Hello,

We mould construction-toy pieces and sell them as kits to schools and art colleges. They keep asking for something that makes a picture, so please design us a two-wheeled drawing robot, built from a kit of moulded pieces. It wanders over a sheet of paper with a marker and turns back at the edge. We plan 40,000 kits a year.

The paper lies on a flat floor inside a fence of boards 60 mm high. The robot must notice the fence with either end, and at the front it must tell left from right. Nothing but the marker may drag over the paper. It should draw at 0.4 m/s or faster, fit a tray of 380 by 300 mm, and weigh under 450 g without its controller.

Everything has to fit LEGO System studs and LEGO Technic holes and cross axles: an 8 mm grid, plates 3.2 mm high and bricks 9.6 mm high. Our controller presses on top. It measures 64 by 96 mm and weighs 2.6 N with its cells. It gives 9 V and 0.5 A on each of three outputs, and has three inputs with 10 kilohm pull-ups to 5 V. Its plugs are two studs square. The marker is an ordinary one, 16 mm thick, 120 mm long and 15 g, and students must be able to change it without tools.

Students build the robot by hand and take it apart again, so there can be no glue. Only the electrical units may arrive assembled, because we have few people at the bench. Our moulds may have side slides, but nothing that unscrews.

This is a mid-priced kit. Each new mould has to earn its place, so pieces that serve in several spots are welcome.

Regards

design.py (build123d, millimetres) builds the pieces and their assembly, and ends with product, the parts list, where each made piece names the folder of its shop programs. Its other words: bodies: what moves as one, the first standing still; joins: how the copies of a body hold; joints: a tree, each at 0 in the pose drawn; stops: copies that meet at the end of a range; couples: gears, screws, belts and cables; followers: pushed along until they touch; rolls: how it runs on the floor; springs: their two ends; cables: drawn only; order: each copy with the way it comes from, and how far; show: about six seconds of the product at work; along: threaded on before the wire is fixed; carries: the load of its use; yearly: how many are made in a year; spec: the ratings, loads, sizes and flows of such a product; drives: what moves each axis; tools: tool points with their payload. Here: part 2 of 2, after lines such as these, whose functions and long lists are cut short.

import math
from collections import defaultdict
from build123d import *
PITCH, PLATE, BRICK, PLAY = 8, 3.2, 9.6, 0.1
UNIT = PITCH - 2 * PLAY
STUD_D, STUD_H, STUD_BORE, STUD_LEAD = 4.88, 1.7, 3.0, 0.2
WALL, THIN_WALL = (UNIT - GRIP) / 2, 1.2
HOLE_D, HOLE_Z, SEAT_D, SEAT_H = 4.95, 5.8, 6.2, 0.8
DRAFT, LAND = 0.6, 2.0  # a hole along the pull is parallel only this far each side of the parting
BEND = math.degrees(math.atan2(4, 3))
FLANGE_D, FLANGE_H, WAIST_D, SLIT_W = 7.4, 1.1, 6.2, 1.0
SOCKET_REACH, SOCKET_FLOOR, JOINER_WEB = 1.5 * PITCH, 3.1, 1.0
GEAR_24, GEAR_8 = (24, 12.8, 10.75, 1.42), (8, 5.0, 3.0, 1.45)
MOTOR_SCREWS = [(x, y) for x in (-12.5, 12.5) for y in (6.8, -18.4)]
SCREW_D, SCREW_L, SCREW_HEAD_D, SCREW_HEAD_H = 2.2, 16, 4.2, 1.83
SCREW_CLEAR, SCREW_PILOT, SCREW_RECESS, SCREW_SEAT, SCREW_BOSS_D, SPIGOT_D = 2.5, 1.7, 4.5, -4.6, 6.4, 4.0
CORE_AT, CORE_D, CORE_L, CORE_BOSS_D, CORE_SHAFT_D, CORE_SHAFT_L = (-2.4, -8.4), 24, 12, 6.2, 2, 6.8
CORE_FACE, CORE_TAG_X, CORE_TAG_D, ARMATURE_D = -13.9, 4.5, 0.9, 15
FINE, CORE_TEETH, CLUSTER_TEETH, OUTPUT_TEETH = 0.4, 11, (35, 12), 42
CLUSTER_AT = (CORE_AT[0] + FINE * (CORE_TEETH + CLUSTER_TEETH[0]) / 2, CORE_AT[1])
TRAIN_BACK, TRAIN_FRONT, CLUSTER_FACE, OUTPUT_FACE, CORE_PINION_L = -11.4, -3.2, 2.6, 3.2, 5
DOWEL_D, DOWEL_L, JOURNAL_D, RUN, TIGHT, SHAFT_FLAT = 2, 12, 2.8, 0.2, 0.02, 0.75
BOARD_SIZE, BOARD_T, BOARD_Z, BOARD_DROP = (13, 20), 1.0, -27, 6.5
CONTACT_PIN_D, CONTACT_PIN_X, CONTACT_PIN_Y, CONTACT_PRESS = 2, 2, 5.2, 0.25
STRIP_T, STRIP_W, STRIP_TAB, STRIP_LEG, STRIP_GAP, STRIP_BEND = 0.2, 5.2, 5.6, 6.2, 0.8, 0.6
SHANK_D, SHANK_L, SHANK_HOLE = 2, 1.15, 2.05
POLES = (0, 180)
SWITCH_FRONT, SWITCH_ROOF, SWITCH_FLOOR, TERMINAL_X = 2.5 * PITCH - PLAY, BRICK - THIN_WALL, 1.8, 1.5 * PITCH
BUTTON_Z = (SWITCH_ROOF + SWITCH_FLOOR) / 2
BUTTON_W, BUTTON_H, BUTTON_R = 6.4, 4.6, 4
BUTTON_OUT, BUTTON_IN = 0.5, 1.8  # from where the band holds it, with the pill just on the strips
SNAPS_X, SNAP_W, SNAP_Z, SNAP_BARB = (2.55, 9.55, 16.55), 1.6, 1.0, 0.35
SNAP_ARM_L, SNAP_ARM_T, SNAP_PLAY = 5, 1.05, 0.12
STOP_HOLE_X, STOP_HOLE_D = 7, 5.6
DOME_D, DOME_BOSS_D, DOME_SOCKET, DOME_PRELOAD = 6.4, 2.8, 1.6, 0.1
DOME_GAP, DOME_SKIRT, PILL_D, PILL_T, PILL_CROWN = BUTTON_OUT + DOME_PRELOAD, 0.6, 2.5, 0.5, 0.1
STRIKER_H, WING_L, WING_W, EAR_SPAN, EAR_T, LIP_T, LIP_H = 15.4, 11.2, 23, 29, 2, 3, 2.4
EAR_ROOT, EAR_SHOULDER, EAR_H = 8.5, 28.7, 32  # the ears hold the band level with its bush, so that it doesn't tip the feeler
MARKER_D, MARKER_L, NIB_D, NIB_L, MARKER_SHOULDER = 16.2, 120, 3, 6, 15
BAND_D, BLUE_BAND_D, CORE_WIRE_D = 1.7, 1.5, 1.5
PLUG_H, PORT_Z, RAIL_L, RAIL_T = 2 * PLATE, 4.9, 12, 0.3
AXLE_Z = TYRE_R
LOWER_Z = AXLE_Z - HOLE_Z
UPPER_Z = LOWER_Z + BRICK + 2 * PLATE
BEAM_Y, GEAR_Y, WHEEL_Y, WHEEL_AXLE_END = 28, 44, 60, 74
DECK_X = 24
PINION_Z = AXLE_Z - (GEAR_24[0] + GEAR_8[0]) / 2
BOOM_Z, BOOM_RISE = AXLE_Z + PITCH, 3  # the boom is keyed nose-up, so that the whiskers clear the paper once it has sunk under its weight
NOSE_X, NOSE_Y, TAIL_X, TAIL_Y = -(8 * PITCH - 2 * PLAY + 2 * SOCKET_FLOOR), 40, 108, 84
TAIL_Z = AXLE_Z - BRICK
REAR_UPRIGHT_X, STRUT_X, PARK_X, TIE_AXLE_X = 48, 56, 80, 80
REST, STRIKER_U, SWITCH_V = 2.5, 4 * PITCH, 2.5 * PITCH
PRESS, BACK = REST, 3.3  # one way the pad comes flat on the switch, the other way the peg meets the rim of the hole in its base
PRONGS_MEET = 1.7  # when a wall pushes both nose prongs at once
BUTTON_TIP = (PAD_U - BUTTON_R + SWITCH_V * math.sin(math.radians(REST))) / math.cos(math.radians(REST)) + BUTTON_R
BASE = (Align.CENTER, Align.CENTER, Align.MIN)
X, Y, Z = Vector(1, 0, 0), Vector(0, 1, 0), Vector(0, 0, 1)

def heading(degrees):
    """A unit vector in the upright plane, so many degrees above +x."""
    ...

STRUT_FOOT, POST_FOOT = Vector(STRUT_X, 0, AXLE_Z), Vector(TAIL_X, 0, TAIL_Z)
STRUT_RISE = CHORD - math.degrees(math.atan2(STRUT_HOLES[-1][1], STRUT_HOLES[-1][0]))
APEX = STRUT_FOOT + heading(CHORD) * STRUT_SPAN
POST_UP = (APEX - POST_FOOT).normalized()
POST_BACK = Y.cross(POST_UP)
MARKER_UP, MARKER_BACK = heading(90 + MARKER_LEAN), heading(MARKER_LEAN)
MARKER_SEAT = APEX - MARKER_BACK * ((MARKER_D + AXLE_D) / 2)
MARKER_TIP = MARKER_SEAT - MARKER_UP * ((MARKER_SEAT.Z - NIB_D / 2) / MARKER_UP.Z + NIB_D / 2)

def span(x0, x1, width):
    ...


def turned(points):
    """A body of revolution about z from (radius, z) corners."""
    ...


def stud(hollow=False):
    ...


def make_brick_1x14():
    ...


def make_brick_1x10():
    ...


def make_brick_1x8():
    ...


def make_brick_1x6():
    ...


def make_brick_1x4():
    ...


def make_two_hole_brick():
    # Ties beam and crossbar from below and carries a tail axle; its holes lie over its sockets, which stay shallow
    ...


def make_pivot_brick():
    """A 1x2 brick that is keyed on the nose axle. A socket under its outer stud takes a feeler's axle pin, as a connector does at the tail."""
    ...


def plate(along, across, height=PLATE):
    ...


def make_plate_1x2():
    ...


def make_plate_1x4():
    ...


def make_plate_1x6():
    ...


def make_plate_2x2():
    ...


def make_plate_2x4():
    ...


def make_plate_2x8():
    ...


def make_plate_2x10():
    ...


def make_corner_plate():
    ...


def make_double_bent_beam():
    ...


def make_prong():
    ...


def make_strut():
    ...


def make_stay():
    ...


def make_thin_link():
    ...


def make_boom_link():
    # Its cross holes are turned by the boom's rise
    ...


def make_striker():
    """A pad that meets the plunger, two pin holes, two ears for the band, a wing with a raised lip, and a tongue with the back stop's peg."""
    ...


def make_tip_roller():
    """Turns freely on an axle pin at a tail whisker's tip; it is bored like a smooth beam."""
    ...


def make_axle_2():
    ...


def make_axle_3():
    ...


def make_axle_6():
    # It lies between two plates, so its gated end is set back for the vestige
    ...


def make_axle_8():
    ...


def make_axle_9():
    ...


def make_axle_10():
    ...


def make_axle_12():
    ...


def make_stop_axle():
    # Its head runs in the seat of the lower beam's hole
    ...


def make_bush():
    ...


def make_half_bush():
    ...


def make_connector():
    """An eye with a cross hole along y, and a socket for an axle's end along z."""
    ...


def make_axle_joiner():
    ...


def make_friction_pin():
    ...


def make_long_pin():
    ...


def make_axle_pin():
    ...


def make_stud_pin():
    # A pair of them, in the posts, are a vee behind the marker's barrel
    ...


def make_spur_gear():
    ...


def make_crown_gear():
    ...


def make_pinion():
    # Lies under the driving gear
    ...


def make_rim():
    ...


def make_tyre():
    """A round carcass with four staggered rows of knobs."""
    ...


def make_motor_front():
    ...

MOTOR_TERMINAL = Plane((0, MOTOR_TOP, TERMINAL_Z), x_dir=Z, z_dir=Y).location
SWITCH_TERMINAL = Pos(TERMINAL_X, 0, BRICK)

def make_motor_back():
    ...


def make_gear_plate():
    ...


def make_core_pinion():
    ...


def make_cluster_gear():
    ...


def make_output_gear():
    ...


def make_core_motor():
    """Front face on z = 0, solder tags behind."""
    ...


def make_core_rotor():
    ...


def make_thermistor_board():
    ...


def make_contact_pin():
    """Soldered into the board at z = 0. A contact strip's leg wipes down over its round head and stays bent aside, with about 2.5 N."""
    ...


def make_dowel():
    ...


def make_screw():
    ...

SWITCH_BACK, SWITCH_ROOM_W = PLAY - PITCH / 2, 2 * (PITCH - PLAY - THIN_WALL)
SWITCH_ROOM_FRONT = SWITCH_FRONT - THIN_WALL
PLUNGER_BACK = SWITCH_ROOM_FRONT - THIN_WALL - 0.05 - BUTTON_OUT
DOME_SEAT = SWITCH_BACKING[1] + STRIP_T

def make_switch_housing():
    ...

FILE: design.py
def make_switch_base():
    """A flat floor with six barbs, each on a spring arm of its own, and a hole for the striker's peg."""
    edge, barb, catch = SWITCH_ROOM_W / 2 - 0.05, SWITCH_ROOM_W / 2 + SNAP_BARB, SNAP_Z + SNAP_PLAY
    inner = edge - SNAP_ARM_T
    relief = [(0, edge + 1), (0, inner), (-SNAP_ARM_L, inner), (-SNAP_ARM_L, inner - SLIT_W), (SLIT_W, inner - SLIT_W), (SLIT_W, edge + 1)]
    with BuildPart() as base:
        extrude(span(SWITCH_BACK + THIN_WALL + 0.05, SNAPS_X[-1] + SNAP_W / 2, 2 * edge), amount=SWITCH_FLOOR)
        extrude(span(SNAPS_X[-1], SWITCH_FRONT, BUTTON_W + 0.2), amount=SWITCH_FLOOR)
        extrude(span(SWITCH_ROOM_FRONT + 0.05, SWITCH_FRONT, BUTTON_W + 0.2), amount=BUTTON_Z - BUTTON_H / 2 - PLAY)
        with BuildSketch(*(Plane.YZ.offset(x) for x in SNAPS_X)):
            Polygon((-barb, catch), (barb, catch), (barb, catch + 0.12), (edge, SWITCH_FLOOR), (-edge, SWITCH_FLOOR), (-barb, catch + 0.12),
                    align=None)
        extrude(amount=SNAP_W / 2, both=True)
        with BuildSketch():
            with Locations(*((x + SNAP_W / 2, 0) for x in SNAPS_X)):
                Polygon(*relief, align=None)
            mirror(about=Plane.XZ)
            with Locations((STOP_HOLE_X, 0)):
                Circle(STOP_HOLE_D / 2)
        extrude(amount=SWITCH_FLOOR, mode=Mode.SUBTRACT)
    return base.part


def make_plunger():
    """Along z, from the back of its flange to its round nose; y is up."""
    length = BUTTON_TIP - PLUNGER_BACK
    with BuildPart() as plunger:
        Box(SWITCH_ROOM_W - 0.4, SWITCH_ROOF - SWITCH_FLOOR - 0.2, THIN_WALL, align=BASE)
        with BuildPart() as stem:
            with BuildSketch():
                Rectangle(BUTTON_W, BUTTON_H)
            extrude(amount=length, taper=DRAFT)
            with BuildSketch(Plane.XZ):
                with Locations((0, length - BUTTON_R - PITCH / 2)):
                    SlotCenterToCenter(PITCH, 2 * BUTTON_R, rotation=90)
            extrude(amount=BUTTON_H, both=True, mode=Mode.INTERSECT)
        Cylinder(DOME_BOSS_D / 2, DOME_SOCKET, align=BASE, mode=Mode.SUBTRACT)
    return plunger.part


def make_dome():
    """Insulating silicone, 30 Shore A, drawn as moulded. Its skirt is the return spring: fitted, it is folded by DOME_GAP and presses with 0.5 N.
    Its stem carries the pill, and takes up the rest of the stroke with about 1.5 N a mm."""
    r, neck, top = DOME_D / 2, DOME_BOSS_D / 2, PLUNGER_BACK + DOME_SOCKET + DOME_GAP - DOME_SEAT
    stem, seat, foot, crown = PILL_D / 2, DOME_GAP + PILL_T, 0.7, 3.1
    return turned([(0, seat), (stem, seat), (stem, crown), (stem + 0.3, crown), (r - DOME_SKIRT, foot), (r - DOME_SKIRT, 0), (r, 0), (r, foot),
                   (stem + 0.6, crown + 0.7), (neck, crown + 0.7), (neck, top), (0, top)])


def make_pill():
    """Carbon rubber, in the dome's frame. It bridges the two strips; its face is crowned, so that its resistance falls as it is pressed."""
    r, flat, back = PILL_D / 2, STRIP_GAP / 2 + 0.2, DOME_GAP + PILL_T
    return turned([(0, DOME_GAP), (flat, DOME_GAP), (r, DOME_GAP + PILL_CROWN), (r, back), (0, back)])


# ---- Terminals: one pole each, about the middle of the terminal's top face

def make_contact_strip():
    """Its tab lies under a metal stud; its springy leg hangs down at x = 0."""
    back, front = -STRIP_T / 2, STRIP_T / 2
    with BuildPart() as strip:
        with BuildSketch(Plane.XZ.offset(-STRIP_GAP / 2)) as section:
            Polygon((back, 0), (back, -STRIP_LEG), (front, -STRIP_LEG), (front, -STRIP_T), (back + STRIP_TAB, -STRIP_T), (back + STRIP_TAB, 0),
                    align=None)
            fillet(section.vertices().sort_by_distance((back, 0, 0))[0], STRIP_BEND + STRIP_T)
            fillet(section.vertices().sort_by_distance((front, -STRIP_T, 0))[0], STRIP_BEND)
        extrude(amount=-STRIP_W)
        with Locations((PITCH / 2, PITCH / 2)):
            Cylinder(SHANK_HOLE / 2, 2 * STRIP_T, mode=Mode.SUBTRACT)
    return strip.part


def make_contact_stud():
    """A standard stud of brass, on z = 0. Its knurled shank is soldered in the strip's tab and pressed into the roof."""
    r, shank = STUD_D / 2, SHANK_D / 2
    return turned([(0, -SHANK_L), (shank - 0.15, -SHANK_L), (shank, 0.15 - SHANK_L), (shank, 0), (r, 0), (r, STUD_H - STUD_LEAD),
                   (r - STUD_LEAD, STUD_H), (0, STUD_H)])


# ---- Bought: plugs, marker and bands

def make_plug_contact():
    """One pole of a plug: a rail in its wall that presses on the flank of a metal stud, a blade for the lead, and a metal stud on top."""
    wall, inner, low = PITCH - PLAY - WALL, STRIP_GAP / 2, PORT_Z - RAIL_T / 2
    with BuildPart() as contact:
        with BuildSketch(Plane.YZ):
            Polygon((wall, 0), (wall + RAIL_T, 0), (wall + RAIL_T, low + RAIL_T), (inner, low + RAIL_T), (inner, low), (wall, low), align=None)
        extrude(amount=RAIL_L / 2, both=True)
        with Locations((PITCH / 2, PITCH / 2, PORT_Z)):
            Cylinder(SHANK_D / 2, PLUG_H - PORT_Z, align=BASE)
        with Locations((PITCH / 2, PITCH / 2, PLUG_H)):
            add(stud())
    return contact.part


def make_plug():
    """A LEGO 9 V plug, 2 x 2 studs; its lead leaves toward +x."""
    with BuildPart() as plug:
        add(plate(2, 2, PLUG_H))
        add([Rot(Z=turn) * make_plug_contact() for turn in POLES], mode=Mode.SUBTRACT)
        with Locations((PITCH, 0, PORT_Z)):
            Box(2 * PITCH - RAIL_L, 2 * CORE_WIRE_D + 0.3, CORE_WIRE_D + 0.2, mode=Mode.SUBTRACT)
        with Locations(*((x, side * PITCH, 3.4) for x in (-4, 4) for side in (1, -1))):
            Box(2.4, 1.4, 1.4, mode=Mode.SUBTRACT)
    return plug.part


def make_marker():
    """From the tip up: nib holder, nose cone, barrel, and the ringed plug in its end."""
    r = MARKER_D / 2
    return turned([(0, NIB_L + 4), (NIB_D / 2, NIB_L + 4), (NIB_D / 2, NIB_L), (2.6, NIB_L), (3.6, MARKER_SHOULDER - 2),
                   (r - 1.5, MARKER_SHOULDER - 1), (r, MARKER_SHOULDER + 1),
                   (r, MARKER_L - 0.5), (r - 0.5, MARKER_L), (r - 1.1, MARKER_L), (r - 1.1, MARKER_L - 2.5), (r - 1.8, MARKER_L - 2.5),
                   (r - 1.8, MARKER_L - 0.3), (r - 2.8, MARKER_L - 0.3),
                   (r - 3.2, MARKER_L - 2), (1.5, MARKER_L - 2), (1.2, MARKER_L - 1.5), (0, MARKER_L - 1.5)])


def make_nib():
    with BuildPart() as nib:
        with BuildSketch(Plane.XZ):
            with BuildLine():
                RadiusArc((0, 0), (NIB_D / 2, NIB_D / 2), -NIB_D / 2)
                Polyline((NIB_D / 2, NIB_D / 2), (NIB_D / 2, NIB_L + 4), (0, NIB_L + 4), (0, 0))
            make_face()
        revolve(axis=Axis.Z)
    return nib.part


def cord(edges, d):
    """An endless cord along its edges."""
    skin = []
    for edge in edges:
        with BuildPart() as length:
            with BuildSketch(Plane(edge @ 0, z_dir=edge % 0)):
                Circle(d / 2)
            sweep(path=edge)
        skin += length.faces().filter_by(GeomType.PLANE, reverse=True)
    return Part([Solid(Shell(skin))])


def band(points, d):
    """A band as it lies when fitted, curved through its points."""
    path = Edge.make_spline([Vector(p) for p in points], periodic=True)
    return cord([path.trim(k / 4, (k + 1) / 4) for k in range(4)], d)


def taut_loop(corners):
    """The edges of a loop that runs straight between its (corner, radius) turns."""
    points, arcs = [Vector(point) for point, _ in corners], []
    for before, (_, radius), point, after in zip(points[-1:] + points, corners, points, points[1:] + points[:1]):
        come, go = (point - before).normalized(), (after - point).normalized()
        reach = radius * math.tan(math.radians(come.get_angle(go)) / 2)
        arcs.append(Edge.make_tangent_arc(point - come * reach, come, point + go * reach))
    return [edge for arc, onward in zip(arcs, arcs[1:] + arcs[:1]) for edge in (arc, Edge.make_line(arc @ 1, onward @ 0))]


BAND_Z = EAR_SHOULDER + BAND_D / 2


def return_band(cap_top):
    """In the striker's frame: round the bush on the cap, over the ears' shoulders, and down under the wing.
    Stretched by a fifth, it holds the striker on the plunger with 1.2 N, against the dome's 0.5 N and 0.3 N of friction in the pivot."""
    r, rest = BAND_D / 2, math.radians(REST)
    bush, wrap, level = SWITCH_V * (math.cos(rest) - math.sin(rest)) - STRIKER_U, WAIST_D / 2 + r, max(cap_top + STUD_H + r, BAND_Z)
    side = WING_W / 2 + r
    half = [((bush - wrap, 2.2, level), wrap + 0.5), ((0, side + 0.3, BAND_Z), 1.2), ((EAR_T + r, side + 0.3, BAND_Z), 1.2),
            ((UNIT / 2 + r + 0.2, side, -r), 1.1)]
    return cord(taut_loop(half + [((x, -y, z), radius) for (x, y, z), radius in half[::-1]]), BAND_D)


NOSE_CAP = SOCKET_REACH + BRICK - HOLE_Z + PLUG_H + PLATE + PLAY
TAIL_CAP = SOCKET_REACH + BRICK - HOLE_Z + BRICK + PLATE + PLAY


def make_nose_band():
    return return_band(NOSE_CAP)


def make_tail_band():
    return return_band(TAIL_CAP)


def on_marker(up, angle, lift=0.0):
    """Where a band lies on the barrel, from the marker's axle up, and round from its back."""
    r = (MARKER_D + BLUE_BAND_D) / 2 + lift
    return MARKER_SEAT - APEX + MARKER_UP * up + MARKER_BACK * (r * math.cos(math.radians(angle))) + Y * (r * math.sin(math.radians(angle)))


def make_crossed_band():
    """A figure of eight about the marker's axle: round the barrel, then round the top stud of each post."""
    def post(up, y, back=5.0):
        return POST_UP * up + POST_BACK * back + Y * y

    def strand(side, lift):
        return [on_marker(15, side * 135), on_marker(14, side * 90), on_marker(11.5, side * 45, lift / 2), on_marker(8.5, 0, 1.2 + lift),
                post(6.3 + lift / 2, -side * 6.5, 3.8),
                post(7.3, -side * 11.5, 4.8), post(4.6, -side * 15.3, 4.7), post(0.9, -side * 12.5, 4.8), post(0.7, -side * 6, 4.9)]

    return band([on_marker(15.3, 180), *strand(1, 0), post(0.7, 0, 4.9), *strand(-1, 1.7)[::-1]], BLUE_BAND_D)


def make_sling_band():
    """About the marker's axle: round the front of the barrel and round both joiners."""
    r, y = (FLANGE_D + BLUE_BAND_D) / 2, BEAM_Y - 2.7

    def strand(side):
        joiner = [heading(angle) * r + Y * side * y for angle in (100, 50, 0, -50, -100)]
        return [on_marker(11, side * 140), on_marker(11.5, side * 105, 1.6), Vector(-11.5, side * 18.5, 4), Vector(-6.5, side * y, 4.4), *joiner,
                Vector(-6.5, side * y, -5.6), Vector(-11.5, side * 18.5, -6.8), on_marker(1.5, side * 110, 1.8), on_marker(1.5, side * 145)]

    return band([on_marker(11, 180), *strand(1), on_marker(1.5, 180), *strand(-1)[::-1]], BLUE_BAND_D)


# ---- Building steps. Each call of put() places one copy, and notes how it goes in and what holds it.

places, bodies, joins, order = defaultdict(list), defaultdict(list), [], []
joints, couples, followers, stops, springs, drives, cables = [], [], [], [], [], [], []
SIDES = {"far": 1, "near": -1}


def at(origin, x_dir=X, z_dir=Z):
    return Plane(Vector(origin), x_dir=x_dir, z_dir=z_dir).location


def add_copy(piece, place, body="frame", **held):
    """held: for each kind of join, the copies that this one is joined to."""
    places[piece].append(place)
    name = f"{piece}-{len(places[piece])}"
    bodies[body].append(name)
    joins.extend([name, other, how] for how, others in held.items() for other in others)
    return name


def step(steps, names, way=None, travel=12):
    steps.append({"put": names} if way is None else {"put": names, "from": list(way), "travel": travel})


def put(steps, piece, place, way=None, travel=12, body="frame", **held):
    name = add_copy(piece, place, body, **held)
    step(steps, [name], way, travel)
    return name


def put_group(steps, name, group, way=None, travel=12):
    steps.append({"group": name, "steps": group})
    step(steps, ["@" + name], way, travel)


def put_plug(steps, place, way, travel=12, **held):
    plug = add_copy("Plug", place, **held)
    step(steps, [plug, *(add_copy("Plug contact", place * Rot(Z=turn)) for turn in POLES)], way, travel)
    return plug


def put_terminal(steps, name, place, housing):
    """Each strip gets its stud on the bench; then each pole is pressed into the roof from outside, by the stud's shank."""
    up = (place * Pos(Z)).position - place.position
    for k, turn in enumerate(POLES, 1):
        pole, seat = [], place * Rot(Z=turn)
        strip = put(pole, "Contact strip", seat)
        put(pole, "Contact stud", seat * Pos(PITCH / 2, PITCH / 2), up, 4, solder=[strip], press=[housing])
        put_group(steps, f"{name} pole {k}", pole, up, 8)


def hinge(name, point, axis, **more):
    joints.append({"name": name, "type": "hinge", "on": "frame", "moves": name, "at": list(point), "axis": list(axis), **more})


def across(x, y, z, turn=0):
    """The place of an axle, pin, bush or gear that lies along y, turned about it by so many degrees."""
    return at((x, y, z), heading(turn), Y)


def outward(x, y, z, turn=0):
    """The same, with the piece's z pointing away from the middle of the robot."""
    return at((x, y, z), heading(turn), Y if y > 0 else -Y)


def meshing(toward, count, turn, other_count):
    """How far a gear is turned to mesh with one of count teeth that is itself turned by turn; toward: from that one to this."""
    return toward + 180 + (180 + (toward - turn) * count) / other_count


def build_motor(side, s):
    """Gives the motor's steps and its front, back and output gear."""
    case, out = at((DECK_X, s * (GEAR_Y - PITCH / 2 - PLAY), PINION_Z), -X * s, Y * s), Y * s
    core_at = case * Pos(*CORE_AT, CORE_FACE)
    rotor, cluster, output = f"{side} rotor", f"{side} cluster", f"{side} output"
    cluster_turn = meshing(math.degrees(math.atan2(CLUSTER_AT[1], CLUSTER_AT[0])), OUTPUT_TEETH, 0, CLUSTER_TEETH[1])
    pinion_turn = meshing(180, CLUSTER_TEETH[0], cluster_turn, CORE_TEETH)
    core, steps = [], []
    can = add_copy("Core motor", core_at)
    spindle = add_copy("Core rotor", core_at * Rot(Z=pinion_turn), rotor)
    step(core, [can, spindle])
    board_at = case * Pos(CORE_AT[0], CORE_AT[1] + BOARD_DROP, BOARD_Z) * Rot(Y=180)
    circuit = []
    board = put(circuit, "Thermistor board", board_at, solder=[can])
    step(circuit, [add_copy("Contact pin", case * Pos(x, CONTACT_PIN_Y, BOARD_Z), solder=[board]) for x in (-CONTACT_PIN_X, CONTACT_PIN_X)], out, 4)
    put_group(core, f"{side} board", circuit, -out, 8)
    web = put(core, "Gear plate", case, out, 10, press=[can])
    pinion = put(core, "Core pinion", core_at * Pos(Z=CORE_SHAFT_L - CORE_PINION_L) * Rot(Z=pinion_turn), out, 8, rotor, press=[spindle])
    put(core, "Dowel", case * Pos(*CLUSTER_AT, CORE_FACE + PLAY), out, 8, press=[web])
    middle = put(core, "Cluster gear", case * Pos(*CLUSTER_AT, TRAIN_BACK) * Rot(Z=cluster_turn), out, 12, cluster)
    gear = put(core, "Output gear", case, out, 14, output)
    back = put(steps, "Motor back", case)
    put_group(steps, f"{side} gearbox", core, out, 18)
    put_terminal(steps, f"{side} motor", case * MOTOR_TERMINAL, back)
    front = put(steps, "Motor front", case, out, 26)
    step(steps, [add_copy("Screw", case * Pos(x, y, SCREW_SEAT)) for x, y in MOTOR_SCREWS], out, 20)
    for name, where in ((rotor, CORE_AT), (cluster, CLUSTER_AT), (output, (0, 0))):
        hinge(name, (case * Pos(*where, TRAIN_BACK / 2)).position, Y)
    couples.extend([{"follows": cluster, "drive": output, "ratio": -OUTPUT_TEETH / CLUSTER_TEETH[1], "between": [middle, gear]},
                    {"follows": rotor, "drive": cluster, "ratio": -CLUSTER_TEETH[0] / CORE_TEETH, "between": [pinion, middle]}])
    # 370 rpm, 15 mN m working and 55 mN m stalled at the motor's output, 3:1 to the wheel
    drives.append({"joint": f"{side} wheel", "by": [can, spindle], "rated": 0.04, "peak": 0.15, "speed": 740, "brake": False})
    return steps, front, back, gear


def build_switch(name, place, **held):
    """Gives the switch's steps, and its housing, plunger and base."""
    ahead, up = ((place * Pos(way)).position - place.position for way in (X, Z))
    steps, button, contact = [], [], []
    housing = put(steps, "Switch housing", place, **held)
    put_terminal(steps, f"{name} switch", place * SWITCH_TERMINAL, housing)
    body, dome_at = f"{name} plunger", place * at((DOME_SEAT - DOME_GAP, 0, BUTTON_Z), Y, X)
    plunger = put(button, "Plunger", place * at((PLUNGER_BACK, 0, BUTTON_Z), Y, X), body=body)
    dome = put(contact, "Dome", dome_at, body=body)
    put(contact, "Pill", dome_at, -ahead, 4, body, overmould=[dome])
    put_group(button, f"{name} contact", contact, -ahead, 4)
    put_group(steps, f"{name} button", button, -up, 10)
    base = put(steps, "Switch base", place, -up, 5, snap=[housing])
    seat, top = ((place * Pos(x, 0, BUTTON_Z)).position for x in (DOME_SEAT, PLUNGER_BACK + DOME_SOCKET))
    joints.append({"name": body, "type": "slide", "on": "frame", "moves": body, "at": list(top), "axis": list(-ahead),
                   "range": [-BUTTON_OUT, BUTTON_IN]})
    springs.append({"copy": dome, "from": ["frame", list(seat)], "to": [body, list(top)]})
    return steps, (housing, plunger, base)


def build_feeler(name, pivot, ahead, inward, up, nose):
    """pivot: the middle of the lever's top face at its fifth hole. Gives the steps, the lever, and the striker and its place."""
    rest = math.radians(REST)
    u, v = ahead * math.cos(rest) - inward * math.sin(rest), inward * math.cos(rest) + ahead * math.sin(rest)
    body, steps = f"{name} feeler", []

    def spot(a, b, layer):
        return pivot + u * (a * PITCH) + v * (b * PITCH) + up * (PLAY - layer * PITCH)

    def beam(a, b, layer, along, bend):
        x_dir, y_dir = (u * p + v * q for p, q in (along, bend))
        return at(spot(a, b, layer), x_dir, x_dir.cross(y_dir))

    if nose:
        prong = put(steps, "Prong", beam(-7, 4, 1.5, (0.6, -0.8), (0.8, 0.6)), body=body)
        tie = put(steps, "Axle 3", at(spot(-1, 0, 1.5), u, up), up, 18, body, press=[prong])
        pin = put(steps, "Long pin", at(spot(-2, 0, 1), u, -up), up, 18, body, press=[prong])
        peg = put(steps, "Axle pin", at(spot(-4, 0, 1), u, up), up, 10, body, snap=[prong])
        put(steps, "Double-bent beam", beam(-5, -8, 2.5, (0, 1), (1, 0)), -up, 10, body, press=[tie, pin])
        lever = put(steps, "Double-bent beam", beam(-4, 0, 0.5, (1, 0), (0, 1)), up, 10, body, press=[peg], snap=[pin])
    else:
        prong = put(steps, "Prong", beam(0, -6, 1.5, (-0.8, 0.6), (0.6, 0.8)), body=body)
        tie = put(steps, "Axle 2", at(spot(-4, 0, 1), u, up), up, 10, body, press=[prong])
        pin = put(steps, "Friction pin", at(spot(-4, -2, 1), u, up), up, 10, body, snap=[prong])
        peg = put(steps, "Axle pin", at(spot(-4, -1, 1), u, up), up, 10, body, snap=[prong])
        whisker = put(steps, "Double-bent beam", beam(-12, -5, 0.5, (1, 0), (0, 1)), up, 10, body, press=[peg], snap=[pin])
        tip = put(steps, "Axle pin", at(spot(-12, -5, 0), u, -up), up, 10, body, press=[whisker])
        put(steps, "Tip roller", at(spot(-12, -5, -0.5), u, up), up, 10, f"{name} roller", snap=[tip])
        lever = put(steps, "Double-bent beam", beam(-4, 0, 0.5, (1, 0), (0, 1)), up, 10, body, press=[tie])
    pins = [put(steps, "Grey pin", at(spot(4, b, 0), (u + v).normalized(), up), up, 10, body, snap=[lever]) for b in (2, 3)]
    place = at(spot(4, 2.5, 0) + up * PLAY, u, up)
    striker = put(steps, "Striker", place, up, 10, body, snap=pins)
    return steps, lever, striker, place


def hang_feeler(name, pivot, ahead, inward, up, pin, switch, cap):
    """Snaps a feeler on to its pivot pin and hooks on its band, which holds the switch lightly closed.
    A push that turns the feeler back (on a nose prong, or folding a tail whisker in) opens the switch; one the other way presses it hard.
    A wall met dead square turns a nose prong only below a friction of 0.58. A bare tail whisker would turn only below 0.35, so it has a roller."""
    nose, body = ahead.X > 0, f"{name} feeler"
    housing, plunger, base = switch
    steps, lever, striker, place = build_feeler(name, pivot, ahead, inward, up, nose)
    put_group(order, body, steps, -up, 40)
    joins.append([lever, pin, "snap"])
    top = pivot + (ahead + inward) * SWITCH_V + up * ((NOSE_CAP if nose else TAIL_CAP) + PLAY + UNIT / 2)
    post = put(order, "Bush", at(top, Y, up), up, press=[cap])
    loop = add_copy("Nose band" if nose else "Tail band", place, tie=[post])
    springs.append({"copy": loop, "from": ["frame", list(top - ahead * ((WAIST_D + BAND_D) / 2))],
                    "to": [body, list((place * Pos(EAR_T, 0, BAND_Z)).position)]})
    order.append({"put": [loop], "in_place": "wound"})
    hinge(body, pivot - up * (UNIT / 2), ahead.cross(inward), range=[-BACK, PRESS])
    if not nose:
        hinge(f"{name} roller", places["Tip roller"][-1].position, up, on=body)
    followers.append({"joint": f"{name} plunger", "between": [plunger, striker], "toward": -1})
    stops.extend([{"joint": body, "at": PRESS, "between": [striker, housing]}, {"joint": body, "at": -BACK, "between": [striker, base]}])


def connect(first, through, second):
    """A flat twin lead, two cores side by side, from one plug's port through its points to another's."""
    def port(plug):
        inner, mouth = ((plug * Pos(x, 0, PORT_Z)).position for x in (PITCH - 2, PITCH))
        return inner, mouth, (mouth - inner).normalized()

    (start, leaves, out), (end, enters, back) = port(first), port(second)
    points = [start, leaves, *map(Vector, through), enters, end]
    bends = [((b - a).normalized() + (c - b).normalized()).normalized() for a, b, c in zip(points[1:], points[2:], points[3:-1])]
    beside, last = ((plug * Pos(Y)).position - plug.position for plug in (first, second))
    cores = ([], [])
    for point, way in zip(points, [out, out, *bends, -back, -back]):
        beside = last * math.copysign(1, beside.dot(last)) if point in (enters, end) else (beside - way * beside.dot(way)).normalized()
        for core, side in zip(cores, (1, -1)):
            core.append(["frame", list(point + beside * (side * CORE_WIRE_D / 2)), list(way)])
    cables.extend({"d": CORE_WIRE_D, "finish": "black rubber", "through": core} for core in cores)


def on_nose(points):
    """The points of a lead that rise with the boom."""
    return [(raised * Pos(point)).position for point in points]


def free_plug(middle, port, studs):
    port, studs = Vector(port).normalized(), Vector(studs)
    studs = (studs - port * studs.dot(port)).normalized()
    return at(Vector(middle) - studs * (PLUG_H / 2), port, studs)


# Motors, lower beams and the bearings of the driving gears
lower, bearing, packing, outputs, driving_axle, plugs = {}, {}, {}, {}, {}, {}
for side, s in SIDES.items():
    unit = []
    steps, front, back, outputs[side] = build_motor(side, s)
    put_group(unit, f"{side} motor", steps)
    lower[side] = put(unit, "Brick 1x14", at((6 * PITCH, s * BEAM_Y, LOWER_Z)), Z, press=[front])
    bearing[side] = put(unit, "Brick 1x4", at((DECK_X, s * (BEAM_Y + PITCH), LOWER_Z)), Z, press=[front])
    driving_axle[side] = put(unit, "Stop axle", outward(DECK_X, s * (BEAM_Y - UNIT / 2 - PLAY), AXLE_Z, 180 / GEAR_24[0]), -Y * s, 26,
                             f"{side} driving gear")
    plugs[f"{side} motor"] = at((DECK_X, s * 2 * PITCH, LOWER_Z))
    plug = put_plug(unit, plugs[f"{side} motor"], Z, press=[back])
    # Props the motor's inner end against the plates above, so that the mesh can't lever it off its studs
    packing[side] = put(unit, "Plate 1x2", at((DECK_X + s * PITCH / 2, s * 2 * PITCH, LOWER_Z + PLUG_H), Y), Z, press=[plug])
    order.append({"group": f"{side} side", "steps": unit})
step(order, ["@far side"])
step(order, ["@near side"], -Y)

# Two layers of plates
layer = LOWER_Z + BRICK
wide_plate = put(order, "Plate 2x10", at((DECK_X, 0, layer), Y), Z, press=[*lower.values(), *bearing.values(), *packing.values()])
tie_plate = put(order, "Plate 2x8", at((DECK_X, 0, layer + PLATE), Y), Z, press=[wide_plate])
spacers = {side: [tie_plate] for side in SIDES}
for side, s in SIDES.items():
    for x in (0, REAR_UPRIGHT_X):
        under = put(order, "Plate 1x4", at((x, s * BEAM_Y, layer)), Z, press=[lower[side]])
        spacers[side].append(put(order, "Plate 1x4", at((x, s * BEAM_Y, layer + PLATE)), Z, press=[under]))


def upright(x, y, studs):
    """A 1x6 brick on end, its middle hole level between the two beams' holes."""
    return at(Vector(x, y, AXLE_Z + PITCH) - studs * HOLE_Z, Z, studs)


# The boom's root: two links key its cross axle to a second one, so that the boom can't swing down
root, top_z, key_z = [], UPPER_Z + HOLE_Z, BOOM_Z - 2 * PITCH
raised = Pos(Z=BOOM_Z) * Rot(Y=BOOM_RISE) * Pos(Z=-BOOM_Z)
root_axle = put(root, "Axle 6", raised * across(0, 0, BOOM_Z))
root_eye = put(root, "Connector", raised * at((0, 0, BOOM_Z), Z, -X), Y, 30, press=[root_axle])
key_axle = add_copy("Axle 6", across(0, 0, key_z, -BOOM_RISE))
for side, s in SIDES.items():
    put(root, "Boom link", across(0, s * 1.25 * PITCH, AXLE_Z, 90), Y * s, 18, press=[root_axle, key_axle])
    if side == "far":
        step(root, [key_axle], Y, 38)
    put(root, "Half bush", across(0, s * 1.75 * PITCH, key_z, -BOOM_RISE), Y * s, 14, press=[key_axle])
# The top axle gets its inner bushes first; uprights and upper beams slide on from its ends, and all is pressed on to the plates as one
top, upper = [], {}
top_axle = put(top, "Axle 12", across(0, 0, top_z))
for s in SIDES.values():
    put(top, "Bush", outward(0, s * 1.5 * PITCH, top_z, 90), Y * s, 42, press=[top_axle])
put(root, "Brick 1x6", upright(0, BEAM_Y - PITCH, -X), Y)
put_group(root, "top axle", top, -Y, 34)
put(root, "Brick 1x6", upright(0, PITCH - BEAM_Y, -X), -Y, 34)
for side, s in SIDES.items():
    upper[side] = put(root, "Brick 1x10", at((DECK_X, s * BEAM_Y, UPPER_Z)), Y * s, 26, press=spacers[side])
put_group(order, "upper frame", root, Z, 50)

# The deck
deck_plates = []
for side, s in SIDES.items():
    deck_plates.append(put(order, "Plate 1x6", at((DECK_X, s * BEAM_Y, UPPER_Z + BRICK)), Z, press=[upper[side]]))
    put(order, "Yellow plate 2x2", at((DECK_X, s * 2 * PITCH, UPPER_Z)), Z, 18, press=[tie_plate])
put(order, "Plate 2x2", at((DECK_X, 0, UPPER_Z)), Z, 18, press=[tie_plate])
for x in (-1.5, 1.5):
    put(order, "Brick 1x8", at((DECK_X + x * PITCH, 0, UPPER_Z + BRICK + PLATE), Y), Z, press=deck_plates)

# Rear uprights pin the beams together
for side, s in SIDES.items():
    pins = [put(order, "Friction pin", across(REAR_UPRIGHT_X, s * (BEAM_Y + PITCH / 2), z), Y * s, snap=[beam])
            for z, beam in ((AXLE_Z, lower[side]), (top_z, upper[side]))]
    put(order, "Brick 1x6", upright(REAR_UPRIGHT_X, s * (BEAM_Y + PITCH), X), Y * s, snap=pins)

# Wheel drives: pinion, driving gear and wheel gear. The crown gear is the far driving gear and the near wheel gear.
# The axles run straight in the bricks' holes, at 0.03 m/s and about 0.3 MPa.
wheel_axle, tyres = {}, {}
for side, s in SIDES.items():
    out, wheel, driving = Y * s, f"{side} wheel", f"{side} driving gear"
    pinion = put(order, "Pinion", outward(DECK_X, s * GEAR_Y, PINION_Z), out, body=f"{side} output", press=[outputs[side]])
    first = put(order, "Crown gear" if s > 0 else "Spur gear", outward(DECK_X, s * GEAR_Y, AXLE_Z, 180 / GEAR_24[0]), out, body=driving,
                press=[driving_axle[side]])
    put(order, "Brick 1x6", upright(0, s * (BEAM_Y + PITCH), -X), out, 18)
    collar = put(order, "Half bush", across(0, s * 1.75 * PITCH, AXLE_Z), -X, body=wheel)
    spindle = put(order, "Axle 8", across(0, s * (WHEEL_AXLE_END - 4 * PITCH), AXLE_Z), out, 42, wheel, press=[collar])
    # The gear runs between the flanges of the top axle's bush, 0.7 clear of its flat; so the two slide on together
    second = add_copy("Spur gear" if s > 0 else "Crown gear", outward(0, s * GEAR_Y, AXLE_Z), wheel, press=[spindle])
    step(order, [second, add_copy("Bush", outward(0, s * GEAR_Y, top_z, 90), press=[top_axle])], out, 36)
    put(order, "Bush", outward(0, s * (GEAR_Y + PITCH), AXLE_Z, 90), out, 28, wheel, press=[spindle])
    wheel_axle[side] = spindle
    hinge(wheel, (0, s * BEAM_Y, AXLE_Z), Y)
    hinge(driving, (DECK_X, s * (BEAM_Y + PITCH / 2), AXLE_Z), Y)
    couples[:0] = [{"follows": driving, "drive": wheel, "ratio": -1, "between": [first, second]},
                   {"follows": f"{side} output", "drive": driving, "ratio": -GEAR_24[0] / GEAR_8[0], "between": [pinion, first]}]

# The wheels
for side, s in SIDES.items():
    steps, place = [], outward(0, s * WHEEL_Y, AXLE_Z)
    rim = put(steps, "Rim", place, body=f"{side} wheel", press=[wheel_axle[side]])
    tyres[side] = put(steps, "Tyre", place, Y * s, 16, f"{side} wheel", snap=[rim])
    put_group(order, f"{side} wheel", steps, Y * s, 24)

# Tail: a tie axle, two crossbars, and the switches under their ends
key = []
link = put(key, "Thin link", across(TIE_AXLE_X + PITCH, 0.75 * PITCH - BEAM_Y, AXLE_Z))
put(key, "Axle pin", across(TIE_AXLE_X + 2 * PITCH, PITCH / 2 - BEAM_Y, AXLE_Z), -Y, press=[link], snap=[lower["near"]])
put_group(order, "tie link", key, Y)
rest = put(order, "Connector", at((TIE_AXLE_X, 0, AXLE_Z), Z, X), Z)  # the marker's rest; the link keeps it level

tie_axle = put(order, "Axle 10", across(TIE_AXLE_X, 0, AXLE_Z), -Y, 84, press=[link, rest])
tail_switch, tail_cap, tail_bearing = {}, {}, {}
for side, s in SIDES.items():
    put(order, "Bush", outward(TIE_AXLE_X, s * (BEAM_Y + PITCH), AXLE_Z, 90), Y * s, press=[tie_axle])
    tail_bearing[side] = put(order, "Two-hole brick", at((TAIL_X - PITCH / 2, s * BEAM_Y, LOWER_Z - BRICK)), -Z, press=[lower[side]])
    bar = put(order, "Brick 1x6", at((TAIL_X, s * 6 * PITCH, LOWER_Z), Y), Z, press=[tail_bearing[side]])
    put(order, "Corner plate", at((TAIL_X, s * BEAM_Y, layer), Y if s > 0 else -X), Z, press=[lower[side], bar])
    y = s * (TAIL_Y - SWITCH_V)
    steps, tail_switch[side] = build_switch(f"{side} tail", at((TAIL_X, y, LOWER_Z - BRICK), -X), press=[bar])
    put_group(order, f"{side} tail switch", steps, -Z)
    plugs[f"{side} tail"] = at((TAIL_X - 1.5 * PITCH, y, LOWER_Z), -Y * s)
    plug = put_plug(order, plugs[f"{side} tail"], Z, press=[tail_switch[side][0]])
    spacer = put(order, "Plate 2x2", at((TAIL_X - 1.5 * PITCH, y, LOWER_Z + PLUG_H)), Z, press=[plug])
    tail_cap[side] = put(order, "Cap 2x4", at((TAIL_X - 1.5 * PITCH, y, layer)), Z, press=[bar, spacer])
    # A motor's free plug is parked under the lower beam, where fingers reach it from below and from both sides
    plugs[f"{side} parked"] = at((PARK_X, s * (BEAM_Y - PITCH / 2), LOWER_Z - PLUG_H), -X)
    put_plug(order, plugs[f"{side} parked"], -Z, press=[lower[side]])

# The marker's trestle: posts, struts and stays on the marker's axle
trestle, posts, struts, joiners = [], {}, [], []
marker_axle = put(trestle, "Axle 8", across(APEX.X, 0, APEX.Z, STRUT_RISE))
short_arm = heading(STRUT_RISE + BEND)
for side, s in SIDES.items():
    posts[side] = put(trestle, "Brick 1x6", at(POST_FOOT + POST_UP * (2 * PITCH) - POST_BACK * HOLE_Z + Y * (s * 1.5 * PITCH), POST_UP,
                                               POST_BACK), Y * s, 26)
    vee = APEX - POST_UP * PITCH + Y * (s * PITCH)
    put(trestle, "Stud pin", at(vee, POST_UP, -Y * s), -Y * s, 10, snap=[posts[side]])
    arm = []
    struts.append(put(arm, "Strut", at(APEX + Y * (s * 2.5 * PITCH), -heading(STRUT_RISE), -Y), press=[marker_axle]))
    knee = STRUT_FOOT + short_arm * PITCH
    pin = put(arm, "Friction pin", across(knee.X, s * 2 * PITCH, knee.Z), -Y * s, snap=[struts[-1]])
    put(arm, "Stay", at(knee + Y * (s * 1.5 * PITCH), -short_arm, Y), -Y * s, snap=[pin])
    put_group(trestle, f"{side} strut", arm, Y * s, 18)
    joiners.append(put(trestle, "Axle joiner", across(APEX.X, s * (4 * PITCH + JOINER_WEB / 2), APEX.Z, STRUT_RISE), Y * s, press=[marker_axle]))
order.append({"group": "trestle", "steps": trestle})
order.append({"put": ["@trestle"], "path": [[12, 0, 0], [0, 0, 50]]})
# The foot axle's collar nests between two studs of the rear upright, which back it while the axle is pushed in
collar = put(order, "Bush", outward(STRUT_X, BEAM_Y + PITCH, AXLE_Z, STRUT_RISE + BEND), X)
put(order, "Axle 9", across(STRUT_X, PITCH / 2, AXLE_Z, STRUT_RISE + BEND), -Y, 76, press=[*struts, collar])

# Tail axles, pivots and feelers
for side, s in SIDES.items():
    spacer = put(order, "Bush", outward(TAIL_X, s * (BEAM_Y - PITCH), TAIL_Z, 90), X)  # keeps the post's foot from spreading
    bar = put(order, "Axle 10", across(TAIL_X, s * (TAIL_Y + PITCH - 5 * PITCH), TAIL_Z), Y * s, 64, press=[tail_switch[side][0], spacer])
    put(order, "Bush", outward(TAIL_X, s * (TAIL_Y - PITCH), TAIL_Z, 90), Y * s, 22, press=[bar])
    eye = put(order, "Connector", at((TAIL_X, s * TAIL_Y, TAIL_Z), X, -Z), Y * s, 14, press=[bar])
    put(order, "Half bush", across(TAIL_X, s * (TAIL_Y + 0.75 * PITCH), TAIL_Z), Y * s, press=[bar])
    pivot = Vector(TAIL_X, s * TAIL_Y, TAIL_Z - SOCKET_REACH)
    pin = put(order, "Axle pin", at(pivot), -Z, press=[eye])
    hang_feeler(f"{side} tail", pivot - Z * PLAY, -X, -Y * s, Z, pin, tail_switch[side], tail_cap[side])

# Nose: boom, cross axle, switches, pivots and feelers
boom_back, boom_up = heading(-BOOM_RISE), heading(90 - BOOM_RISE)
boom = put(order, "Axle 8", raised * at((NOSE_X / 2, 0, BOOM_Z), Z, X), -boom_back, press=[root_eye])
nose_eye = put(order, "Connector", raised * at((NOSE_X, 0, BOOM_Z), Z, X), -boom_back, press=[boom])
nose_axle = put(order, "Axle 12", raised * across(NOSE_X, 0, BOOM_Z), -Y, 56, press=[nose_eye])
nose_z = BOOM_Z - HOLE_Z
for side, s in SIDES.items():
    y = s * (NOSE_Y - SWITCH_V)
    put(order, "Bush", raised * outward(NOSE_X, s * PITCH, BOOM_Z, 90), Y * s, 46, press=[nose_axle])
    steps, switch = build_switch(f"{side} nose", raised * at((NOSE_X, y, nose_z)), press=[nose_axle])
    put_group(order, f"{side} nose switch", steps, Y * s, 38)
    brick = put(order, "Pivot brick", raised * at((NOSE_X, s * (NOSE_Y - PITCH / 2), nose_z), Y * s), Y * s, 22, press=[nose_axle])
    put(order, "Half bush", raised * across(NOSE_X, s * (NOSE_Y + 0.75 * PITCH), BOOM_Z), Y * s, press=[nose_axle])
    plugs[f"{side} nose"] = raised * at((NOSE_X + 1.5 * PITCH, y, nose_z + BRICK), X if s > 0 else Y)
    plug = put_plug(order, plugs[f"{side} nose"], boom_up, press=[switch[0]])
    spacer = switch[0]
    for k in range(2):
        spacer = put(order, "Plate 1x2", raised * at((NOSE_X, y, nose_z + BRICK + k * PLATE), Y), boom_up, press=[spacer])
    cap = put(order, "Cap 2x4", raised * at((NOSE_X + 1.5 * PITCH, y, nose_z + BRICK + PLUG_H)), boom_up, press=[plug, spacer])
    pivot = raised * at((NOSE_X, s * NOSE_Y, BOOM_Z - SOCKET_REACH))
    pin = put(order, "Axle pin", pivot, -boom_up, press=[brick])
    hang_feeler(f"{side} nose", pivot.position - boom_up * PLAY, boom_back, -Y * s, boom_up, pin, switch, cap)

# The marker slides in between the posts, and is set by hand. Two blue bands, stretched until their 2 mm cord is 1.5, pull with 3 and 5 N a strand.
# They strap it on to its axle and the vee with about 210 N mm, against 140 N mm when a start rocks the robot back on to its nib (2.6 N),
# and grip it along its axis with over 10 N. The rest holds it when the robot backs.
marker, nib = (add_copy(piece, at(MARKER_TIP, Y, MARKER_UP)) for piece in ("Marker", "Marker nib"))
step(order, [marker, nib], MARKER_UP, 90)
for piece, anchors in (("Crossed band", posts.values()), ("Sling band", joiners)):
    order.append({"put": [add_copy(piece, at(APEX), tie=[marker, *anchors])], "in_place": "wound"})

free = {"far nose": free_plug((59, 53, 55), (-0.9, 0.1, 0.4), (-0.3, -0.8, -0.5)),
        "near nose": free_plug((14, 80, 25), (0.6, 0.1, 0.8), (-0.2, 1, 0)),
        "far tail": free_plug((24, 85, 56), (0.2, -0.68, 0.7), (-0.96, -0.27, 0)),
        "near tail": free_plug((90, 64, 67), (-0.1, -1, 0), (0.62, 0, 0.78))}
for place in free.values():
    put_plug(order, place, Z, 40)

#   9 V motor rail, 0.5 A a port: output A to the far motor, output C to the near motor, each 0.35 A stalled, by the two parked plugs;
#     in each motor: metal studs, contact strips, contact pins, thermistor board (holds 0.14 A, trips in a stall), core motor.
#     Shorting a port brakes it.
#   5 V sensor rail through 10 k, 0.5 mA: input 1 to the far nose switch, input 3 to the near nose switch,
#     input 2 to both tail switches, whose free plugs stack on one port. In each switch: metal studs, contact strips, pill.
#     A switch reads about 10 k at rest, open when let go, and under 4 k when pressed hard; the two at the tail together 5 k, 10 k and under 3 k.
#     The controller reads the level with its 10-bit converter, and takes a jump either way as a bump.
connect(plugs["far nose"], on_nose([(-38, 21, 58), (-30, 24, 60), (-18, 30, 67)]) + [(-5, 34, 76), (11, 40, 78), (27, 46, 76), (41, 51, 66)],
        free["far nose"])
hairpin = [(-57, -5, 59), (-55, -1, 68), (-53, 3, 77), (-52, 7, 82), (-52, 12, 83), (-52, 17, 80), (-53, 18, 75), (-55, 14, 70), (-57, 8, 63),
           (-59, 6.5, 53)]
round_nose = [(-62, 7, 43), (-69, 7, 39), (-76, 8, 42), (-77, 8, 52), (-72, 2, 61), (-66, -7, 68), (-57, -15, 73), (-45, -21, 74),
              (-32, -24, 67), (-22, -27, 53)]
between_motors = [(-17, -28, 36), (-9, -28, 24), (-1, -22, 18), (4, -9, 17), (14, -2, 17), (34, 2, 12), (50, 12, 9), (62, 33, 12)]
over_tail = [(62, 42, 32), (68, 45, 52), (71, 54, 61), (69, 63, 66), (60, 72, 66), (46, 77, 60), (32, 80, 48)]
connect(plugs["near nose"], on_nose(hairpin + round_nose) + between_motors + over_tail, free["near nose"])
# A tail switch's lead is 170 long, to reach input 2 on top of the controller; its slack hangs in a bight beside the switch
far_bight = [(96, 50, 36), (95, 51, 19), (94, 45, 15), (93, 39, 18), (94, 38, 34)]
near_bight = [(96, -51, 37), (96, -50, 24), (95, -45, 21), (94, -39, 24), (91, -37, 41)]
connect(plugs["far tail"], far_bight + [(87, 43, 50), (76, 40, 57), (62, 42, 65), (50, 48, 72), (38, 58, 76), (31, 69, 73)], free["far tail"])
connect(plugs["near tail"], near_bight + [(88, -32, 60), (80, -20, 65), (76, -8, 62), (77, 8, 62), (80, 20, 66), (83, 31, 69), (86, 42, 69)],
        free["near tail"])
# A motor's lead is 170 long, to reach the top of the controller; its slack hangs in one turn under the lower beam
hank = [(39, 16, 39.5), (45, 17, 34), (51, 19, 28), (62, 20, 25), (76, 20, 25), (89, 21, 25), (95, 21, 22), (97, 22, 17), (94, 23, 12), (88, 23, 10),
        (70, 24, 10), (54, 25, 12), (48, 25, 16), (47, 25, 22), (51, 25, 29), (62, 24, 32.5)]
for side, s in SIDES.items():
    connect(plugs[f"{side} motor"], [(x, s * y, z) for x, y, z in hank], plugs[f"{side} parked"])


if __name__ == "__main__":
    def copies(piece, shape):
        return [place * shape for place in places[piece]]

    plate_2x2, long_pin = make_plate_2x2(), make_long_pin()
    assembly = Compound(children=[
        *copies("Brick 1x14", make_brick_1x14()),  # Brick 1x14
        *copies("Brick 1x10", make_brick_1x10()),  # Brick 1x10
        *copies("Brick 1x8", make_brick_1x8()),  # Brick 1x8
        *copies("Brick 1x6", make_brick_1x6()),  # Brick 1x6
        *copies("Brick 1x4", make_brick_1x4()),  # Brick 1x4
        *copies("Two-hole brick", make_two_hole_brick()),  # Two-hole brick
        *copies("Pivot brick", make_pivot_brick()),  # Pivot brick
        *copies("Plate 1x2", make_plate_1x2()),  # Plate 1x2
        *copies("Plate 1x4", make_plate_1x4()),  # Plate 1x4
        *copies("Plate 1x6", make_plate_1x6()),  # Plate 1x6
        *copies("Plate 2x2", plate_2x2),  # Plate 2x2
        *copies("Yellow plate 2x2", plate_2x2),  # Yellow plate 2x2
        *copies("Cap 2x4", make_plate_2x4()),  # Cap 2x4
        *copies("Plate 2x8", make_plate_2x8()),  # Plate 2x8
        *copies("Plate 2x10", make_plate_2x10()),  # Plate 2x10
        *copies("Corner plate", make_corner_plate()),  # Corner plate
        *copies("Double-bent beam", make_double_bent_beam()),  # Double-bent beam
        *copies("Prong", make_prong()),  # Prong
        *copies("Strut", make_strut()),  # Strut
        *copies("Stay", make_stay()),  # Stay
        *copies("Thin link", make_thin_link()),  # Thin link
        *copies("Boom link", make_boom_link()),  # Boom link
        *copies("Striker", make_striker()),  # Striker
        *copies("Tip roller", make_tip_roller()),  # Tip roller
        *copies("Axle 2", make_axle_2()),  # Axle 2
        *copies("Axle 3", make_axle_3()),  # Axle 3
        *copies("Axle 6", make_axle_6()),  # Axle 6
        *copies("Axle 8", make_axle_8()),  # Axle 8
        *copies("Axle 9", make_axle_9()),  # Axle 9
        *copies("Axle 10", make_axle_10()),  # Axle 10
        *copies("Axle 12", make_axle_12()),  # Axle 12
        *copies("Stop axle", make_stop_axle()),  # Stop axle
        *copies("Bush", make_bush()),  # Bush
        *copies("Half bush", make_half_bush()),  # Half bush
        *copies("Connector", make_connector()),  # Connector
        *copies("Axle joiner", make_axle_joiner()),  # Axle joiner
        *copies("Friction pin", make_friction_pin()),  # Friction pin
        *copies("Grey pin", long_pin),  # Grey pin
        *copies("Long pin", long_pin),  # Long pin
        *copies("Axle pin", make_axle_pin()),  # Axle pin
        *copies("Stud pin", make_stud_pin()),  # Stud pin
        *copies("Spur gear", make_spur_gear()),  # Spur gear
        *copies("Crown gear", make_crown_gear()),  # Crown gear
        *copies("Pinion", make_pinion()),  # Pinion
        *copies("Rim", make_rim()),  # Rim
        *copies("Tyre", make_tyre()),  # Tyre
        *copies("Motor front", make_motor_front()),  # Motor front
        *copies("Motor back", make_motor_back()),  # Motor back
        *copies("Gear plate", make_gear_plate()),  # Gear plate
        *copies("Core pinion", make_core_pinion()),  # Core pinion
        *copies("Cluster gear", make_cluster_gear()),  # Cluster gear
        *copies("Output gear", make_output_gear()),  # Output gear
        *copies("Thermistor board", make_thermistor_board()),  # Thermistor board
        *copies("Switch housing", make_switch_housing()),  # Switch housing
        *copies("Switch base", make_switch_base()),  # Switch base
        *copies("Plunger", make_plunger()),  # Plunger
        *copies("Dome", make_dome()),  # Dome
        *copies("Contact strip", make_contact_strip()),  # Contact strip
        *copies("Contact stud", make_contact_stud()),  # Contact stud
        *copies("Contact pin", make_contact_pin()),  # Contact pin
        *copies("Core motor", make_core_motor()),  # Core motor
        *copies("Core rotor", make_core_rotor()),  # Core rotor
        *copies("Pill", make_pill()),  # Pill
        *copies("Dowel", make_dowel()),  # Dowel
        *copies("Screw", make_screw()),  # Screw
        *copies("Plug", make_plug()),  # Plug
        *copies("Plug contact", make_plug_contact()),  # Plug contact
        *copies("Marker", make_marker()),  # Marker
        *copies("Marker nib", make_nib()),  # Marker nib
        *copies("Nose band", make_nose_band()),  # Nose band
        *copies("Tail band", make_tail_band()),  # Tail band
        *copies("Crossed band", make_crossed_band()),  # Crossed band
        *copies("Sling band", make_sling_band()),  # Sling band
    ])


def made(folder, material, finish, **more):
    return {"folder": folder, "material": material, "finish": finish, **more}


BLACK, GREY, DARK_GREY, YELLOW, WHITE = "#1c1c1f plastic", "#a3a7a0 plastic", "#5c5f5c plastic", "#f2d21b plastic", "#ecebe3 plastic"
ACETAL = "acetal (POM)"
CORE_MOTOR = "flat DC motor 9 V 4100 rpm 0.35 A stalled, 24 x 12, shaft 2 with a flat, two mounting holes on 16"
PLUG = "9 V connector plug 2 x 2 studs with two contacts, on its twin lead"
CONTACT_PIN = f"round-headed PCB contact pin {CONTACT_PIN_D} dia, gold plated"
MARKER = "permanent marker 16 x 120, red ink, bullet nib"

product = {
    "name": "Drawing robot",
    "yearly": 40000,
    "pieces": {
        "Brick 1x14": made("brick_1x14", "ABS", BLACK),
        "Brick 1x10": made("brick_1x10", "ABS", BLACK),
        "Brick 1x8": made("brick_1x8", "ABS", BLACK),
        "Brick 1x6": made("brick_1x6", "ABS", BLACK),
        "Brick 1x4": made("brick_1x4", "ABS", GREY),
        "Two-hole brick": made("two_hole_brick", "ABS", BLACK),
        "Pivot brick": made("pivot_brick", "ABS", BLACK),
        "Plate 1x2": made("plate_1x2", "ABS", BLACK),
        "Plate 1x4": made("plate_1x4", "ABS", BLACK),
        "Plate 1x6": made("plate_1x6", "ABS", GREY),
        "Plate 2x2": made("plate_2x2", "ABS", BLACK),
        "Yellow plate 2x2": made("plate_2x2", "ABS", YELLOW),
        "Cap 2x4": made("plate_2x4", "ABS", YELLOW),
        "Plate 2x8": made("plate_2x8", "ABS", BLACK),
        "Plate 2x10": made("plate_2x10", "ABS", BLACK),
        "Corner plate": made("corner_plate", "ABS", GREY),
        "Double-bent beam": made("double_bent_beam", "ABS", YELLOW),
        "Prong": made("prong", "ABS", BLACK),
        "Strut": made("strut", "ABS", BLACK),
        "Stay": made("stay", "ABS", BLACK),
        "Thin link": made("thin_link", "ABS", GREY),
        "Boom link": made("boom_link", "ABS", GREY),
        "Striker": made("striker", "ABS", DARK_GREY),
        "Tip roller": made("tip_roller", "ABS", GREY),
        "Axle 2": made("axle_2", ACETAL, BLACK),
        "Axle 3": made("axle_3", ACETAL, BLACK),
        "Axle 6": made("axle_6", ACETAL, BLACK),
        "Axle 8": made("axle_8", ACETAL, BLACK),
        "Axle 9": made("axle_9", ACETAL, BLACK),
        "Axle 10": made("axle_10", ACETAL, BLACK),
        "Axle 12": made("axle_12", ACETAL, BLACK),
        "Stop axle": made("stop_axle", ACETAL, DARK_GREY),
        # Bushes and connectors are nylon, since their thin walls don't fill in ABS
        "Bush": made("bush", "PA6", GREY),
        "Half bush": made("half_bush", "PA6", GREY),
        "Connector": made("connector", "PA6", GREY),
        "Axle joiner": made("axle_joiner", "PA6", GREY),
        "Friction pin": made("friction_pin", ACETAL, BLACK),
        "Grey pin": made("long_pin", ACETAL, GREY),
        "Long pin": made("long_pin", ACETAL, BLACK),
        "Axle pin": made("axle_pin", ACETAL, GREY),
        "Stud pin": made("stud_pin", ACETAL, GREY),
        "Spur gear": made("spur_gear", ACETAL, GREY),
        "Crown gear": made("crown_gear", "PA6", GREY),
        "Pinion": made("pinion", "PA6", GREY),
        "Rim": made("rim", "ABS", WHITE),
        "Tyre": made("tyre", "rubber NR", "black rubber"),
        "Motor front": made("motor_front", "ABS", GREY),
        "Motor back": made("motor_back", "ABS", GREY),
        "Gear plate": made("gear_plate", ACETAL, WHITE),
        "Core pinion": made("core_pinion", "PA6", WHITE),
        "Cluster gear": made("cluster_gear", ACETAL, WHITE),
        "Output gear": made("output_gear", "PA6", BLACK),
        "Thermistor board": made("thermistor_board", "FR4", "green plastic"),  # its solder mask
        "Switch housing": made("switch_housing", "ABS", GREY),
        "Switch base": made("switch_base", "ABS", GREY),
        "Plunger": made("plunger", ACETAL, YELLOW),
        "Dome": made("dome", "silicone", "grey rubber"),
        "Contact strip": made("contact_strip", "phosphor bronze", "nickel", flexible=True),
        "Contact stud": made("contact_stud", "brass C260", "nickel"),
        "Contact pin": {"bought": CONTACT_PIN, "finish": "gold", "material": "brass C360", "grams": 0.09},
        "Core motor": {"bought": CORE_MOTOR, "finish": "zinc steel", "grams": 19},
        "Core rotor": {"bought": CORE_MOTOR, "finish": "steel", "grams": 8},
        "Pill": {"bought": f"crowned conductive carbon pill {PILL_D} x {PILL_T}", "finish": "black rubber", "material": "silicone", "grams": 0.003},
        "Dowel": {"bought": f"ISO2338 {DOWEL_D}x{DOWEL_L}"},
        "Screw": {"bought": f"TAPPING {SCREW_D}x{SCREW_L}"},
        "Plug": {"bought": PLUG, "finish": BLACK, "material": "ABS", "grams": 1.4},
        "Plug contact": {"bought": PLUG, "finish": "nickel", "material": "phosphor bronze", "grams": 0.3},
        "Marker": {"bought": MARKER, "finish": "#4b4c4b plastic", "material": "PP", "grams": 14.8},
        "Marker nib": {"bought": MARKER, "finish": "#a3202a plastic", "material": "PET", "grams": 0.2},
        "Nose band": {"bought": "silicone belt 1.7 x 34, yellow", "finish": "#e3cf22 rubber", "material": "silicone", "grams": 0.3},
        "Tail band": {"bought": "silicone belt 1.7 x 34, yellow", "finish": "#e3cf22 rubber", "material": "silicone", "grams": 0.3},
        "Crossed band": {"bought": "silicone belt 2 x 24, blue", "finish": "#2b4298 rubber", "material": "silicone", "grams": 0.3},
        "Sling band": {"bought": "silicone belt 2 x 24, blue", "finish": "#2b4298 rubber", "material": "silicone", "grams": 0.3},
    },
    "bodies": {"frame": bodies["frame"], **bodies},
    "joins": joins,
    "joints": joints,
    "stops": stops,
    "couples": couples,
    "followers": followers,
    "springs": springs,
    "drives": drives,
    "rolls": {"along": [-1, 0, 0], "wheels": [[f"{side} wheel", tyres[side]] for side in SIDES]},
    "tools": [{"on": nib, "at": list(MARKER_TIP), "payload_kg": 0.015}],
    "carries": [{"on": ["Brick 1x8-1", "Brick 1x8-2"], "newtons": 2.6}],  # the controller with its cells, its middle over the driving axles
    "cables": cables,
    "order": order,
    "show": [{"move": {"roll": 160}, "seconds": 1.3},
             {"move": {"far nose feeler": -PRONGS_MEET, "near nose feeler": -PRONGS_MEET}, "seconds": 0.4},
             {"move": {"roll": -40, "far nose feeler": 0, "near nose feeler": 0}, "seconds": 1.4},
             {"move": {"far tail feeler": -BACK, "near tail feeler": PRESS}, "seconds": 0.4},
             {"move": {"roll": 0, "far tail feeler": 0, "near tail feeler": 0}, "seconds": 0.6},
             {"move": {"far wheel": 120, "near wheel": -120}, "seconds": 1},
             {"move": {"far wheel": 0, "near wheel": 0}, "seconds": 1}],
    "spec": {"grams": 380, "volts": 9},
}
